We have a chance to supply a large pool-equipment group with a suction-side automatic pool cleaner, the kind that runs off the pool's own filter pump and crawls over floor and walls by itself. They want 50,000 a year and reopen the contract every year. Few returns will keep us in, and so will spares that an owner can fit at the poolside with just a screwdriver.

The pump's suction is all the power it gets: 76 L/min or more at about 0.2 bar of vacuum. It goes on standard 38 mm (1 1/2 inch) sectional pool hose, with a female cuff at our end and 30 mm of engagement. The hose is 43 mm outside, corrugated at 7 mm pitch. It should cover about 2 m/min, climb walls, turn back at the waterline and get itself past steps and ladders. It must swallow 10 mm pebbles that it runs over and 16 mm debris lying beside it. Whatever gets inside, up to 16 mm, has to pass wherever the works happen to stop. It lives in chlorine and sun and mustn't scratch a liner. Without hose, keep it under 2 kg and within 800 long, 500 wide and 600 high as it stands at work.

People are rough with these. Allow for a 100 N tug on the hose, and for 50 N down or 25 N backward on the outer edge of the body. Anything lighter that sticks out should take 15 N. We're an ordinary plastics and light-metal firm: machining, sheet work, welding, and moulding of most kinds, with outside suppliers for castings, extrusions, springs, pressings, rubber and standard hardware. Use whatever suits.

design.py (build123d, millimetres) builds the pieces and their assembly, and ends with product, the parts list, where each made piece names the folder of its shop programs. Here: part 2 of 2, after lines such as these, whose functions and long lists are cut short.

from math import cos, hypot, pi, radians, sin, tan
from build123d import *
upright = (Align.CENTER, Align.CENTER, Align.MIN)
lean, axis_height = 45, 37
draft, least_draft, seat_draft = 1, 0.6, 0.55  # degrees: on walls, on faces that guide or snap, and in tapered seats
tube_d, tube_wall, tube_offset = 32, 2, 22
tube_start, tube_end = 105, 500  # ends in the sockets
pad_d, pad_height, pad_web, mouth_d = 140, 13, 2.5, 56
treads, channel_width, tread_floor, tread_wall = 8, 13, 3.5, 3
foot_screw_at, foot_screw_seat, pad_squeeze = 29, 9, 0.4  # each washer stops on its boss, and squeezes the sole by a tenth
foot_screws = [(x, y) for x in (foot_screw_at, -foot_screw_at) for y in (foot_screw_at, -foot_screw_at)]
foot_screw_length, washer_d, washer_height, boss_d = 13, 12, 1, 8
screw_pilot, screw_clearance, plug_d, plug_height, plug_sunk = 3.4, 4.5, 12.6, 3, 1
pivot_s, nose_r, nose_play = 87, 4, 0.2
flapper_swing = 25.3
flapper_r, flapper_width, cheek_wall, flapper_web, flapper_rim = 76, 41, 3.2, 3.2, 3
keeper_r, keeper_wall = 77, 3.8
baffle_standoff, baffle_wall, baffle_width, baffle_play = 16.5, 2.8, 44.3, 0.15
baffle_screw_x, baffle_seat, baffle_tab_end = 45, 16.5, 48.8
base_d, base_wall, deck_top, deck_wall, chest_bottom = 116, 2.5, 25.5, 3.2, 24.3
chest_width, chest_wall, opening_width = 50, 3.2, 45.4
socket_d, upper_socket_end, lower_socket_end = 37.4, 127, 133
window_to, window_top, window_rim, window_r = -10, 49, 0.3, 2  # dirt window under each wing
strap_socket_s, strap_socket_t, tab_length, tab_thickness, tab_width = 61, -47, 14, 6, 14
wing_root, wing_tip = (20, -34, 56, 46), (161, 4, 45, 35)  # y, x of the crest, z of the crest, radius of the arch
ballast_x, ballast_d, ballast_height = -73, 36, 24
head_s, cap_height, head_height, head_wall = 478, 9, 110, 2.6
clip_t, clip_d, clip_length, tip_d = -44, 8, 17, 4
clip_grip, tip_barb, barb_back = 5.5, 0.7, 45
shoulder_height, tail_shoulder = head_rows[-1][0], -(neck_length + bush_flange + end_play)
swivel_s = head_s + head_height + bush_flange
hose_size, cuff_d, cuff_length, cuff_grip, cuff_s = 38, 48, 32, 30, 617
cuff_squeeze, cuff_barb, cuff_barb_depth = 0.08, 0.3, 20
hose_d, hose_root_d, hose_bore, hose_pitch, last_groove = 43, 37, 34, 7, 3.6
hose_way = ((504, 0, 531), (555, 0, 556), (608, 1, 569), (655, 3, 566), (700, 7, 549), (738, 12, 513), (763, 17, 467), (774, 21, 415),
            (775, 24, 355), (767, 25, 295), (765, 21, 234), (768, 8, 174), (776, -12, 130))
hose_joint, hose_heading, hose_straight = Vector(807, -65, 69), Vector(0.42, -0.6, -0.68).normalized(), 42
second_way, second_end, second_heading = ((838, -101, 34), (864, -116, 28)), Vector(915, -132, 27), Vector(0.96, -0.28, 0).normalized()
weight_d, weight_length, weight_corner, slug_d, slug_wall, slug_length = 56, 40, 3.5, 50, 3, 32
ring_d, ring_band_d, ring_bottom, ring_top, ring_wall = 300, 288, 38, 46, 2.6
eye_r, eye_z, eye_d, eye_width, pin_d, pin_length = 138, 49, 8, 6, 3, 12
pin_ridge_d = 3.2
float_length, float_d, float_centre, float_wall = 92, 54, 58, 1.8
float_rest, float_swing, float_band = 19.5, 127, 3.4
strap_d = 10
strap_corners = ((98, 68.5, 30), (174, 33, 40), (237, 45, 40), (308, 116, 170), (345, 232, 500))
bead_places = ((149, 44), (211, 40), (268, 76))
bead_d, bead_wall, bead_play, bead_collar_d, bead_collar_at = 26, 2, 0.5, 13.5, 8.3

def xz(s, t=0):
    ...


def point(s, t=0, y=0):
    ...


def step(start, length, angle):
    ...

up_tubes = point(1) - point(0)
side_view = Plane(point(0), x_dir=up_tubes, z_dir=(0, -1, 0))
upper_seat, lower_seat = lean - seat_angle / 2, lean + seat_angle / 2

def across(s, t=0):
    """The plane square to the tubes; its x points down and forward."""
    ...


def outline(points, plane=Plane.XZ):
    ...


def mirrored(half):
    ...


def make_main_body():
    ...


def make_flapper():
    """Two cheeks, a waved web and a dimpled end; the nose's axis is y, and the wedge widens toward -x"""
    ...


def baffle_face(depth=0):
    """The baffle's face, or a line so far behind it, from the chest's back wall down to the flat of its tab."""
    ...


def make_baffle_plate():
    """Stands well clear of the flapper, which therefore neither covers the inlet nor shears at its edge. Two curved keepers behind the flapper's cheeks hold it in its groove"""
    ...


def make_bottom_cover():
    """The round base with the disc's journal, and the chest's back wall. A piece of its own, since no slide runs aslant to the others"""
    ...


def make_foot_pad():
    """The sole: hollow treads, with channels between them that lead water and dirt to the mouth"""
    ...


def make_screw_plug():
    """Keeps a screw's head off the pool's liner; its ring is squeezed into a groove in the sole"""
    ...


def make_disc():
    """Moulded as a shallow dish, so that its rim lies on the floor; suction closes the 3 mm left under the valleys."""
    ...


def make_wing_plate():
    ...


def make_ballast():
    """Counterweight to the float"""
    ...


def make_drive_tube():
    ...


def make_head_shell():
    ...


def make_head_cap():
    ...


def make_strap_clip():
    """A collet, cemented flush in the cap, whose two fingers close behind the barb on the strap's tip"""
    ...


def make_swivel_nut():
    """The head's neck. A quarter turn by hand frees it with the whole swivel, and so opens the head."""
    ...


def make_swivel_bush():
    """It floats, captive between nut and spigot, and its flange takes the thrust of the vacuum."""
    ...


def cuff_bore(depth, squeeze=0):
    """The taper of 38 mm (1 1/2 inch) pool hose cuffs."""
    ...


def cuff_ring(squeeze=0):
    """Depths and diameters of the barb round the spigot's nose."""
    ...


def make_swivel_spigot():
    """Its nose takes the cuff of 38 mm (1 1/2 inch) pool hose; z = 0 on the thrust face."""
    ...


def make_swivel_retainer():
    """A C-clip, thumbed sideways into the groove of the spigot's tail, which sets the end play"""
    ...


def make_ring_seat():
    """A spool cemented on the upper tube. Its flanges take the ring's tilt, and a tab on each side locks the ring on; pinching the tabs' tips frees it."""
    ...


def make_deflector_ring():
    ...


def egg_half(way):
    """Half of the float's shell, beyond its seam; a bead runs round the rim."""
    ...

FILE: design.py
def make_float_base():
    r, gap, ear = float_d / 2 - float_wall, eye_width / 2 + 0.4, pin_length / 2
    with BuildPart() as ears:
        with BuildSketch(Plane.XZ):
            Circle(eye_d / 2)
            Polygon(step((0, 0), eye_d / 2, -14), (9, 20), (-9, 20), step((0, 0), eye_d / 2, 194), align=None)
        extrude(amount=pin_length, both=True)
        extrude(outline([(-ear + 0.25, -5), (ear - 0.25, -5), (ear + 0.05, 21), (-ear - 0.05, 21)], Plane.YZ), 12, both=True, mode=Mode.INTERSECT)
        extrude(outline([(-gap - 0.1, -6), (gap + 0.1, -6), (gap - 0.2, 22), (0.2 - gap, 22)], Plane.YZ), 12, both=True, mode=Mode.SUBTRACT)
        with BuildSketch(Plane.XZ):
            with Locations((0, float_centre)):
                Ellipse(float_d / 2 - float_wall / 2, float_length / 2 - float_wall / 2)
                Rectangle(float_d, 2 * float_length, align=(Align.MIN, Align.CENTER), mode=Mode.INTERSECT)
        revolve(axis=Axis.Z, mode=Mode.SUBTRACT)
        Cylinder(pin_ridge_d / 2 + 0.1, 2 * pin_length, rotation=(90, 0, 0), mode=Mode.SUBTRACT)
    with BuildPart() as base:
        add(egg_half(-1))
        add(ears.part)
        # Tongue that locates the cap for welding; drawn as welded, with its 0.4 mm energy ridge melted away
        revolve(outline([(r, float_centre), (r + 1, float_centre), (r + 0.95, float_centre + 1.5), (r + 0.05, float_centre + 1.5)]), Axis.Z)
    return base.part


def make_float_cap():
    r = float_d / 2 - float_wall
    with BuildPart() as cap:
        add(egg_half(1))
        revolve(outline([(0, float_centre), (r + 1.05, float_centre), (r + 1, float_centre + 1.6), (0, float_centre + 1.6)]), Axis.Z, mode=Mode.SUBTRACT)
    return cap.part


def strap_path():
    corners = [*strap_corners, (*xz(head_s - 12, clip_t), 18)]
    points = [Vector(x, 0, z) for x, z in (xz(strap_socket_s + 0.3, strap_socket_t), *(c[:2] for c in corners), xz(head_s - 0.3, clip_t))]
    points[1] = points[0] + up_tubes * (points[1] - points[0]).length
    edges, start = [], points[0]
    for before, corner, after, (_, _, r) in zip(points, points[1:], points[2:], corners):
        way_in, way_out = (corner - before).normalized(), (after - corner).normalized()
        cut = r * tan(radians(way_in.get_angle(way_out)) / 2)
        edges += [Edge.make_line(start, corner - way_in * cut), Edge.make_tangent_arc(corner - way_in * cut, way_in, corner + way_out * cut)]
        start = corner + way_out * cut
    return Wire([*edges, Edge.make_line(start, points[-1])])


def bead_planes():
    """Each bead's place, with x along a straight stretch of the strap."""
    planes = []
    for x, z in bead_places:
        line = min(strap_path().edges().filter_by(GeomType.LINE), key=lambda e: e.distance_to((x, 0, z)))
        planes.append(Plane(line @ 0 + line % 0 * (Vector(x, 0, z) - line @ 0).dot(line % 0), x_dir=line % 0, z_dir=(0, -1, 0)))
    return planes


def make_bumper_strap():
    path, tab_end = strap_path(), strap_socket_s - tab_length
    with BuildPart() as strap:
        with BuildSketch(across(strap_socket_s + 0.3, strap_socket_t)):
            Circle(strap_d / 2)
            for way in (1, -1):
                Polygon((-1.2, way * 1.5), (1.2, way * 1.5), (1.8, way * 6), (-1.8, way * 6), align=None, mode=Mode.SUBTRACT)
        sweep(path=path)
        # Collars that keep each bead in its place
        for plane in bead_planes():
            for way in (1, -1):
                collar = [(way * x, y) for x, y in ((bead_collar_at - 2.4, 0), (bead_collar_at + 0.3, 0), (bead_collar_at, bead_collar_d / 2), (bead_collar_at - 2, bead_collar_d / 2))]
                revolve(outline(collar, plane), Axis(plane.origin, plane.x_dir))
        # Split tab with two barbs, whose backs slope so that a firm pull frees it
        half = tab_thickness / 2
        prong = [(strap_socket_s + 3, strap_d / 2 + 0.4), (strap_socket_s + 0.3, strap_d / 2 + 0.4), (strap_socket_s + 0.3, half), (tab_end + 4.4, half), (tab_end + 4.4 - 0.8 / tan(radians(barb_back)), half + 0.8),
                 (tab_end + 2.8, half + 0.8), (tab_end, half - 0.4), (tab_end, 1.1), (strap_socket_s - 0.5, 0.9)]
        extrude(outline([(s, strap_socket_t + t) for s, t in mirrored(prong)], side_view), tab_width / 2, both=True, taper=least_draft)
        # Barbed tip; its back slopes likewise, and lets go at about 50 N
        r, crest = tip_d / 2, clip_length + tip_barb / tan(radians(barb_back))
        revolve(outline([(0, -2.3), (strap_d / 2 + 0.2, -2), (strap_d / 2 + 0.2, -0.3), (r + tip_barb + 0.05, -0.1), (r, clip_length / 2), (r, clip_length), (r + tip_barb, crest),
                         (r + tip_barb, crest + 0.6), (r - 0.6, crest + 4), (0, crest + 4)],
                        Plane(across(head_s, clip_t).location * Plane.XZ.location)), Axis(point(head_s, clip_t), up_tubes))
    return strap.part


def make_bead_half():
    """Two close round the strap, the lip of each in the rebate of the other."""
    r = bead_d / 2 - bead_wall
    with BuildPart() as half:
        Sphere(bead_d / 2, arc_size1=0, align=upright)
        Sphere(r, mode=Mode.SUBTRACT)
        revolve(outline([(r, 0), (r + 0.95, 0), (r + 0.9, -1.2), (r + 0.05, -1.2)], Plane.XZ.rotated((0, 0, 45))), Axis.Z, 90)
        revolve(outline([(r - 1, 0), (r + 1.05, 0), (r + 1, 1.3), (r - 1, 1.3)], Plane.XZ.rotated((0, 0, 224))), Axis.Z, 92, mode=Mode.SUBTRACT)
        Cylinder((strap_d + bead_play) / 2, 2 * bead_d, rotation=(0, 90, 0), mode=Mode.SUBTRACT)
    return half.part


def make_weight_core():
    """A length of stock tube that gives the hose weight its mass"""
    with BuildPart() as core:
        with BuildSketch():
            Circle(slug_d / 2)
            Circle(slug_d / 2 - slug_wall, mode=Mode.SUBTRACT)
        extrude(amount=slug_length)
    return core.part


def make_hose_weight():
    """A soft jacket round the steel core; the lip at its upper end drops into a corrugation."""
    r, bore, end = weight_d / 2, slug_d / 2 - slug_wall, (weight_length - slug_length) / 2
    top = slug_length + end
    with BuildPart() as weight:
        with BuildSketch(Plane.XZ) as profile:
            Polygon((bore + 0.1, -end), (r, -end), (r - 0.4, top), (hose_d / 2 - 0.4, top), (hose_d / 2 - 0.6, top - 2.6), (bore, slug_length + 0.3), (bore, slug_length), (slug_d / 2, slug_length),
                    (slug_d / 2, 0), (bore, 0), align=None)
            fillet(profile.vertices().filter_by(lambda v: v.X > r - 1), weight_corner)
        revolve(axis=Axis.Z)
    return weight.part


def hose(start, heading, way, end, end_heading, straight, bulge=()):
    """A blow-moulded section as it lies: female cuff at start, male cuff beyond end."""
    first, last = start + heading * cuff_length, end - end_heading * straight
    path = Edge.make_spline([first, *map(Vector, way), last], [heading, end_heading])
    length = path.length + straight
    def ring(at, d):
        if at < 0 or at > path.length:
            origin, normal = (first + heading * at, heading) if at < 0 else (last + end_heading * (at - path.length), end_heading)
        else:
            origin, normal = path @ (at / path.length), path % (at / path.length)
        return Wire.make_circle(d / 2, Plane(origin, x_dir=Vector(0, 1, 0) - normal * normal.Y, z_dir=normal))
    count = int((length - 5) // hose_pitch)
    offset = length - last_groove - count * hose_pitch
    rib = ((0, hose_root_d), (1.1, hose_d - 1.4), (2.7, hose_d), (hose_pitch - 2.7, hose_d), (hose_pitch - 1.1, hose_d - 1.4))
    socket_end = cuff_grip - cuff_length + 0.3
    outside = [(-cuff_length, cuff_d), (-cuff_length + 2, cuff_d), (-cuff_length + 4, cuff_d - 1), (-1.2, cuff_d - 1), (0, hose_d - 2),
               *((offset + k * hose_pitch + at, d) for k in range(count) for at, d in rib),
               (length - last_groove, hose_root_d), (length - 2, hose_d), (length - 0.1, hose_d), (length, cuff_bore(0, cuff_squeeze)),
               (length + cuff_grip - 1, cuff_bore(cuff_grip - 1, cuff_squeeze)), (length + cuff_grip, hose_size - 2)]
    inside = [(-cuff_length, hose_size + 1), (-cuff_length + 0.5, cuff_bore(0.5)), *((depth - cuff_length, d) for depth, d in bulge),
              (socket_end, cuff_bore(cuff_length + socket_end)), (socket_end + 0.2, hose_bore),
              *((length * k / count, hose_bore) for k in range(1, count + 1)), (length + cuff_grip, hose_bore)]
    rings = [ring(*row) for row in outside + inside[::-1]]
    with BuildPart() as section:
        add(Solid.make_loft([*rings, rings[0]], ruled=True))
    return section.part


def make_hose_section():
    return hose(point(cuff_s), up_tubes, hose_way, hose_joint, hose_heading, hose_straight, cuff_ring())


def make_second_hose_section():
    return hose(hose_joint, hose_heading, second_way, second_end, second_heading, 20)


def tapping_screw(d, length, head_d, head_height):
    r = head_d / 2
    with BuildPart() as screw:
        revolve(outline([(0, -length), (0.1 * d, -length), (d / 2, 0.8 * d - length), (d / 2, 0), (r, 0), (r, 0.58 * head_height), (0.65 * r, head_height), (0, head_height)]), Axis.Z)
        with BuildSketch(Plane.XY.offset(head_height)):
            Rectangle(r, d / 5)
            Rectangle(d / 5, r)
        extrude(amount=-head_height / 2, mode=Mode.SUBTRACT)
    return screw.part


def make_foot_screw():
    """ISO 10510: a tapping screw with a large captive washer; z = 0 under the washer."""
    with BuildPart() as screw:
        with Locations((0, 0, washer_height)):
            add(tapping_screw(4.2, foot_screw_length, 8, 3.49))
        Cylinder(washer_d / 2, washer_height, align=upright)
    return screw.part


def make_ballast_screw():
    return tapping_screw(4.2, 38, 8, 3.49)


def make_baffle_screw():
    return tapping_screw(2.9, 9.5, 5.5, 2.41)


def make_float_pin():
    """ISO 8742: three ridges on its middle third bite into the eye, and the float turns on its smooth ends."""
    with BuildPart() as pin:
        Cylinder(pin_d / 2, pin_length, align=upright)
        chamfer(pin.edges().filter_by(GeomType.CIRCLE), 0.3)
        with BuildSketch(Plane.XY.offset(pin_length / 3)):
            with PolarLocations(pin_ridge_d / 2 - 0.25, 3):
                Circle(0.25)
        extrude(amount=pin_length / 3)
    return pin.part


if __name__ == "__main__":
    ring_place = across(upper_socket_end, tube_offset).location
    eye_place = ring_place * Pos(-eye_r, 0, eye_z)
    float_place = eye_place * Rot(0, 90 - float_rest, 0)
    weight_place = Plane(hose_joint, z_dir=-hose_heading).location * Pos(0, 0, (weight_length - slug_length) / 2)
    tube, screw, plug, bead_half, beads = make_drive_tube(), make_foot_screw(), make_screw_plug(), make_bead_half(), bead_planes()
    assembly = Compound(children=[
        Location() * make_main_body(),  # Main body-1
        Location(point(pivot_s), (0, -lean - flapper_swing / 2, 0)) * make_flapper(),  # Flapper-1
        Location() * make_baffle_plate(),  # Baffle plate-1
        Location((baffle_screw_x, 0, baffle_seat - baffle_wall), (180, 0, 0)) * make_baffle_screw(),  # Baffle screw-1
        Location() * make_bottom_cover(),  # Bottom cover-1
        Location((0, 0, pad_height)) * make_disc(),  # Disc-1
        Location() * make_foot_pad(),  # Foot pad-1
        *[Location((x, y, foot_screw_seat), (180, 0, 0)) * screw for x, y in foot_screws],  # Foot screw
        *[Location((x, y, plug_sunk)) * plug for x, y in foot_screws],  # Screw plug
        Location() * make_wing_plate(),  # Wing plate-1
        Location((ballast_x, 0, deck_top)) * make_ballast(),  # Ballast-1
        Location((ballast_x, 0, deck_top - deck_wall), (180, 0, 0)) * make_ballast_screw(),  # Ballast screw-1
        *[across(tube_start, t).location * tube for t in (tube_offset, -tube_offset)],  # Drive tube
        ring_place * make_ring_seat(),  # Ring seat-1
        ring_place * make_deflector_ring(),  # Deflector ring-1
        float_place * make_float_base(),  # Float base-1
        float_place * make_float_cap(),  # Float cap-1
        eye_place * Location((0, pin_length / 2, 0), (90, 0, 0)) * make_float_pin(),  # Float pin-1
        Location() * make_bumper_strap(),  # Bumper strap-1
        *[plane.location * Rot(turn, 0, 0) * bead_half for plane in beads for turn in (0, 180)],  # Bead half
        across(head_s).location * make_head_cap(),  # Head cap-1
        across(head_s).location * make_head_shell(),  # Head shell-1
        across(head_s, clip_t).location * make_strap_clip(),  # Strap clip-1
        across(head_s + head_height).location * make_swivel_nut(),  # Swivel nut-1
        across(head_s + head_height).location * make_swivel_bush(),  # Swivel bush-1
        across(swivel_s).location * make_swivel_spigot(),  # Swivel spigot-1
        across(swivel_s + tail_shoulder).location * make_swivel_retainer(),  # Swivel retainer-1
        Location() * make_hose_section(),  # Hose section-1
        Location() * make_second_hose_section(),  # Second hose section-1
        weight_place * make_weight_core(),  # Weight core-1
        weight_place * make_hose_weight(),  # Hose weight-1
    ])

    black, grey = "#101012 plastic", "#8f949c plastic"
    # All plastics are UV-stabilised pool grades; the flapper's polyurethane is a hard one, of 70 Shore D; they go by their plain names
    made = {"Main body": ("ABS", black), "Flapper": ("TPU", "white plastic"), "Baffle plate": ("ABS", black), "Bottom cover": ("ABS", black),
            "Disc": ("TPU", "#9fb0c8 plastic"), "Foot pad": ("TPU", "#55585e plastic"), "Screw plug": ("TPE", "#55585e plastic"), "Wing plate": ("ABS", black),
            "Ballast": ("stainless steel 316", "stainless steel"), "Drive tube": ("PVC", "#eeeaf4 plastic"), "Deflector ring": ("PP", grey), "Float base": ("ASA", "#a4a9b6 plastic"),
            "Float cap": ("ASA", "#a4a9b6 plastic"), "Bumper strap": ("HDPE", black), "Bead half": ("ABS", black), "Head cap": ("ABS", black), "Head shell": ("ABS", black),
            "Strap clip": ("ABS", black), "Swivel bush": ("HDPE", "white plastic"), "Swivel spigot": ("ABS", black), "Swivel retainer": ("ABS", black),
            "Swivel nut": ("ABS", black), "Ring seat": ("ASA", grey), "Weight core": ("stainless steel 316", "stainless steel"), "Hose weight": ("TPE", "#c6bf32 plastic")}
    stainless = {"material": "stainless steel 316", "finish": "stainless steel"}
    pool_hose = {"material": "LDPE", "finish": "#7c8189 plastic"}
    up, down, below = list(up_tubes), list(-up_tubes), [0, 0, -1]
    out_of_chamber = [-cos(radians(lower_seat - 1)), 0, -sin(radians(lower_seat - 1))]
    each = lambda name, count: [f"{name}-{k + 1}" for k in range(count)]
    bead_pairs = [(f"Bead half-{2 * k + 1}", f"Bead half-{2 * k + 2}") for k in range(len(beads))]
    strokes, stride = 30, 10
    stroke = lambda n: {"flapper": flapper_swing * (n % 2), "roll": stride * n, "disc": 6 * n, "swivel": 30 * sin(2 * pi * n / strokes),
                        "float": min(15 * n, 112 + 10 * cos(n)), **{f"bead {k + 1}": 15 * n for k in range(len(beads))}}
    product = {
        "name": "Twin-tube suction pool cleaner",
        "yearly": 50000,
        "pieces": {
            **{name: {"folder": name.lower().replace(" ", "_"), "material": material, "finish": finish} for name, (material, finish) in made.items()},
            "Foot screw": {"bought": "tapping screw ST4.2 x 13 with captive washer 12 x 1, stainless steel, ISO 10510", "grams": 2.6, **stainless,
                           "threads": [{"male": True, "d": 4.2, "pitch": -1.4, "from": [0, 0, 0], "to": [0, 0, washer_height - foot_screw_length]}]},
            "Ballast screw": {"bought": "TAPPING 4.2x38", **stainless},
            "Baffle screw": {"bought": "TAPPING 2.9x9.5", **stainless},
            "Float pin": {"bought": "grooved pin 3 x 12, centre grooves, stainless steel, ISO 8742", "grams": 0.7, **stainless},
            "Hose section": {"bought": "corrugated pool hose section 38 mm, male and female cuffs", "grams": 170, **pool_hose},
            "Second hose section": {"bought": "corrugated pool hose section 38 mm, male and female cuffs, short", "grams": 45, **pool_hose},
        },
        "bodies": {
            "cleaner": ["Main body-1"],
            "flapper": ["Flapper-1"],
            "disc": ["Disc-1"],
            "float": ["Float base-1", "Float cap-1"],
            "swivel": ["Swivel spigot-1", "Swivel retainer-1", "Hose section-1", "Second hose section-1", "Hose weight-1", "Weight core-1"],
            **{f"bead {k + 1}": list(pair) for k, pair in enumerate(bead_pairs)},
        },
        "joins": [
            *[[tube, socket, "glue"] for tube in each("Drive tube", 2) for socket in ("Main body-1", "Head cap-1")],
            *[[plug, "Foot pad-1", "press"] for plug in each("Screw plug", 4)],
            *[[*pair, "weld"] for pair in bead_pairs],  # ultrasonic, as on float and head; the energy ridges are drawn melted away
            ["Bottom cover-1", "Main body-1", "glue"],
            ["Ring seat-1", "Drive tube-1", "glue"],
            ["Deflector ring-1", "Ring seat-1", "snap"],
            ["Float pin-1", "Deflector ring-1", "press"],
            ["Float cap-1", "Float base-1", "weld"],
            ["Bumper strap-1", "Main body-1", "snap"],
            ["Bumper strap-1", "Strap clip-1", "snap"],
            ["Strap clip-1", "Head cap-1", "glue"],
            ["Head shell-1", "Head cap-1", "weld"],
            ["Swivel nut-1", "Head shell-1", "snap"],  # the bayonet's lugs click past their detents
            ["Swivel retainer-1", "Swivel spigot-1", "snap"],
            ["Hose section-1", "Swivel spigot-1", "press"],
            ["Hose section-1", "Swivel spigot-1", "snap"],  # the barb grips the stretched cuff, and lets go with a twist and a pull
            ["Second hose section-1", "Hose section-1", "press"],
            ["Hose weight-1", "Weight core-1", "overmould"],
            ["Hose weight-1", "Hose section-1", "snap"],
        ],
        "joints": [
            {"name": "flapper", "type": "hinge", "on": "cleaner", "moves": "flapper", "at": list(point(pivot_s)), "axis": [0, 1, 0], "range": [0, flapper_swing], "holds_by": "load"},
            {"name": "disc", "type": "hinge", "on": "cleaner", "moves": "disc", "at": [0, 0, pad_height], "axis": [0, 0, 1]},
            {"name": "float", "type": "hinge", "on": "cleaner", "moves": "float", "at": list(eye_place.position), "axis": [0, -1, 0], "range": [0, float_swing], "holds_by": "load"},
            {"name": "swivel", "type": "hinge", "on": "cleaner", "moves": "swivel", "at": list(point(swivel_s)), "axis": up, "holds_by": "load"},
            *[{"name": f"bead {k + 1}", "type": "hinge", "on": "cleaner", "moves": f"bead {k + 1}", "at": list(plane.origin), "axis": list(plane.x_dir)} for k, plane in enumerate(beads)],
        ],
        "stops": [
            *[{"joint": "flapper", "at": end, "between": ["Flapper-1", "Main body-1"]} for end in (0, flapper_swing)],
            *[{"joint": "float", "at": end, "between": ["Float base-1", "Deflector ring-1"]} for end in (0, float_swing)],
        ],
        "order": [
            {"put": ["Main body-1"]},
            {"put": ["Bottom cover-1"], "from": [-3, 0, -5], "travel": 70},
            {"put": ["Flapper-1"], "from": out_of_chamber, "travel": 120},
            {"put": ["Baffle plate-1"], "from": out_of_chamber, "travel": 80},
            {"put": ["Baffle screw-1"], "from": below, "travel": 25},
            {"put": ["Ballast-1"], "from": [0, 0, 1], "travel": 30},
            {"put": ["Wing plate-1"], "path": [[-65, 0, 0], [0, 0, 120]]},
            {"put": ["Ballast screw-1"], "from": below, "travel": 50},
            {"put": ["Disc-1"], "from": below, "travel": 25},
            {"put": ["Foot pad-1"], "from": below, "travel": 20},
            {"put": each("Foot screw", 4), "from": below, "travel": 35},
            {"put": each("Screw plug", 4), "from": below, "travel": 10},
            {"put": each("Drive tube", 2), "from": up, "travel": 40},
            {"put": ["Ring seat-1"], "from": up, "travel": 400},
            {"group": "float", "steps": [{"put": ["Float base-1"]}, {"put": ["Float cap-1"], "from": list(Plane(float_place).z_dir), "travel": 10}]},
            {"group": "ring", "steps": [{"put": ["Deflector ring-1"]}, {"put": ["@float"], "from": up, "travel": 30}, {"put": ["Float pin-1"], "from": [0, -1, 0], "travel": 20}]},
            {"put": ["@ring"], "path": [list(point(0, 65) - point(0)), list(up_tubes * 400)]},
            {"group": "strap", "steps": [{"put": ["Bumper strap-1"]}, {"put": [a for a, _ in bead_pairs], "from": [0, -1, 0], "travel": 20}, {"put": [b for _, b in bead_pairs], "from": [0, 1, 0], "travel": 20}]},
            {"put": ["@strap"], "path": [list(up_tubes * (tab_length + 2)), [0, -300, 0]]},
            {"group": "head", "steps": [
                {"put": ["Head shell-1"]},
                {"put": ["Head cap-1"], "from": down, "travel": 25},
                {"put": ["Strap clip-1"], "from": down, "travel": 20}]},
            {"put": ["@head"], "from": up, "travel": 30},
            {"group": "swivel", "steps": [
                {"put": ["Swivel nut-1"]},
                {"put": ["Swivel bush-1"], "from": up, "travel": 25},
                {"put": ["Swivel spigot-1"], "from": up, "travel": 35},
                {"put": ["Swivel retainer-1"], "from": list(point(0, 1) - point(0)), "travel": 40}]},
            {"put": ["@swivel"], "turn": {"at": list(point(swivel_s)), "axis": up, "angle": 90}, "from": up, "travel": 25},
            {"group": "weight", "steps": [{"put": ["Weight core-1"]}, {"put": ["Hose weight-1"], "in_place": "poured"}]},
            {"put": ["Hose section-1"], "from": up, "travel": 40},
            {"put": ["@weight"], "from": list(hose_heading), "travel": 75},
            {"put": ["Second hose section-1"], "from": list(hose_heading), "travel": 35},
        ],
        "stands": False,  # it stands by itself only under water, on float and ballast; on dry land it tips forward unless a hand holds the hose
        "rolls": {"along": [1, 0, 0], "wheels": []},  # it has no wheels, and shuffles along the floor on its sole
        "show": [{"move": stroke(n + 1), "seconds": 0.2} for n in range(strokes)],

        "spec": {
            "grams": 2000,
            # The pool's filter pump is the only supply: 76 L/min or more at about 0.2 bar of vacuum. There are no cables, boards or sensors.
            # From the foot's mouth 16 mm pass at either seat and in mid-stroke; from the pool, 10 mm by a channel of the sole and 16 mm by a dirt window.
            "flows": [{"of": "water", "bar": 0.2, "in": start, "out": list(point(cuff_s + 20)), "open": {"flapper": angle}, "bore": bore} for start, angle, bore in (
                *(([0, 0, pad_height - 3], angle, 16) for angle in (0, flapper_swing / 2, flapper_swing)),
                ([*step((0, 0), pad_d / 2 - 6, 180 / treads), (pad_height - pad_web) / 2], 0, 10),
                ([baffle_face(baffle_wall)[0][0], chest_width / 2, (deck_top + window_top) / 2], 0, 16))],
            # Estimates: the water hammer's peak of 1 bar on the baffle, a tug on the hose, a knock on a wing, a wing meeting a ladder, and the cleaner's own weight on ring, float and strap
            "loads": [{"on": "Baffle plate-1", "newtons": 270, "way": up, "at": list(point(pivot_s - flapper_r - baffle_standoff - baffle_wall, 0, (baffle_width - keeper_wall) / 2))},
                      {"on": "Swivel spigot-1", "newtons": 100, "way": up, "at": list(point(cuff_s, hose_size / 2))},
                      {"on": "Wing plate-1", "newtons": 50, "way": below, "at": [wing_tip[1], wing_tip[0], wing_tip[2]]},
                      {"on": "Wing plate-1", "newtons": 25, "way": [-1, 0, 0], "at": [wing_tip[1], wing_tip[0], wing_tip[2]]},
                      {"on": "Deflector ring-1", "newtons": 15, "way": [-1, 0, 0], "at": list((ring_place * Pos(ring_d / 2, 0, ring_top)).position)},
                      {"on": "Float cap-1", "newtons": 15, "way": [0, 1, 0], "at": list((float_place * Pos(0, -float_d / 2, float_centre + 2)).position)},
                      {"on": "Bumper strap-1", "newtons": 15, "way": [-1, 0, 0], "at": [strap_corners[3][0], 0, strap_corners[3][1]]}],
        },
    }
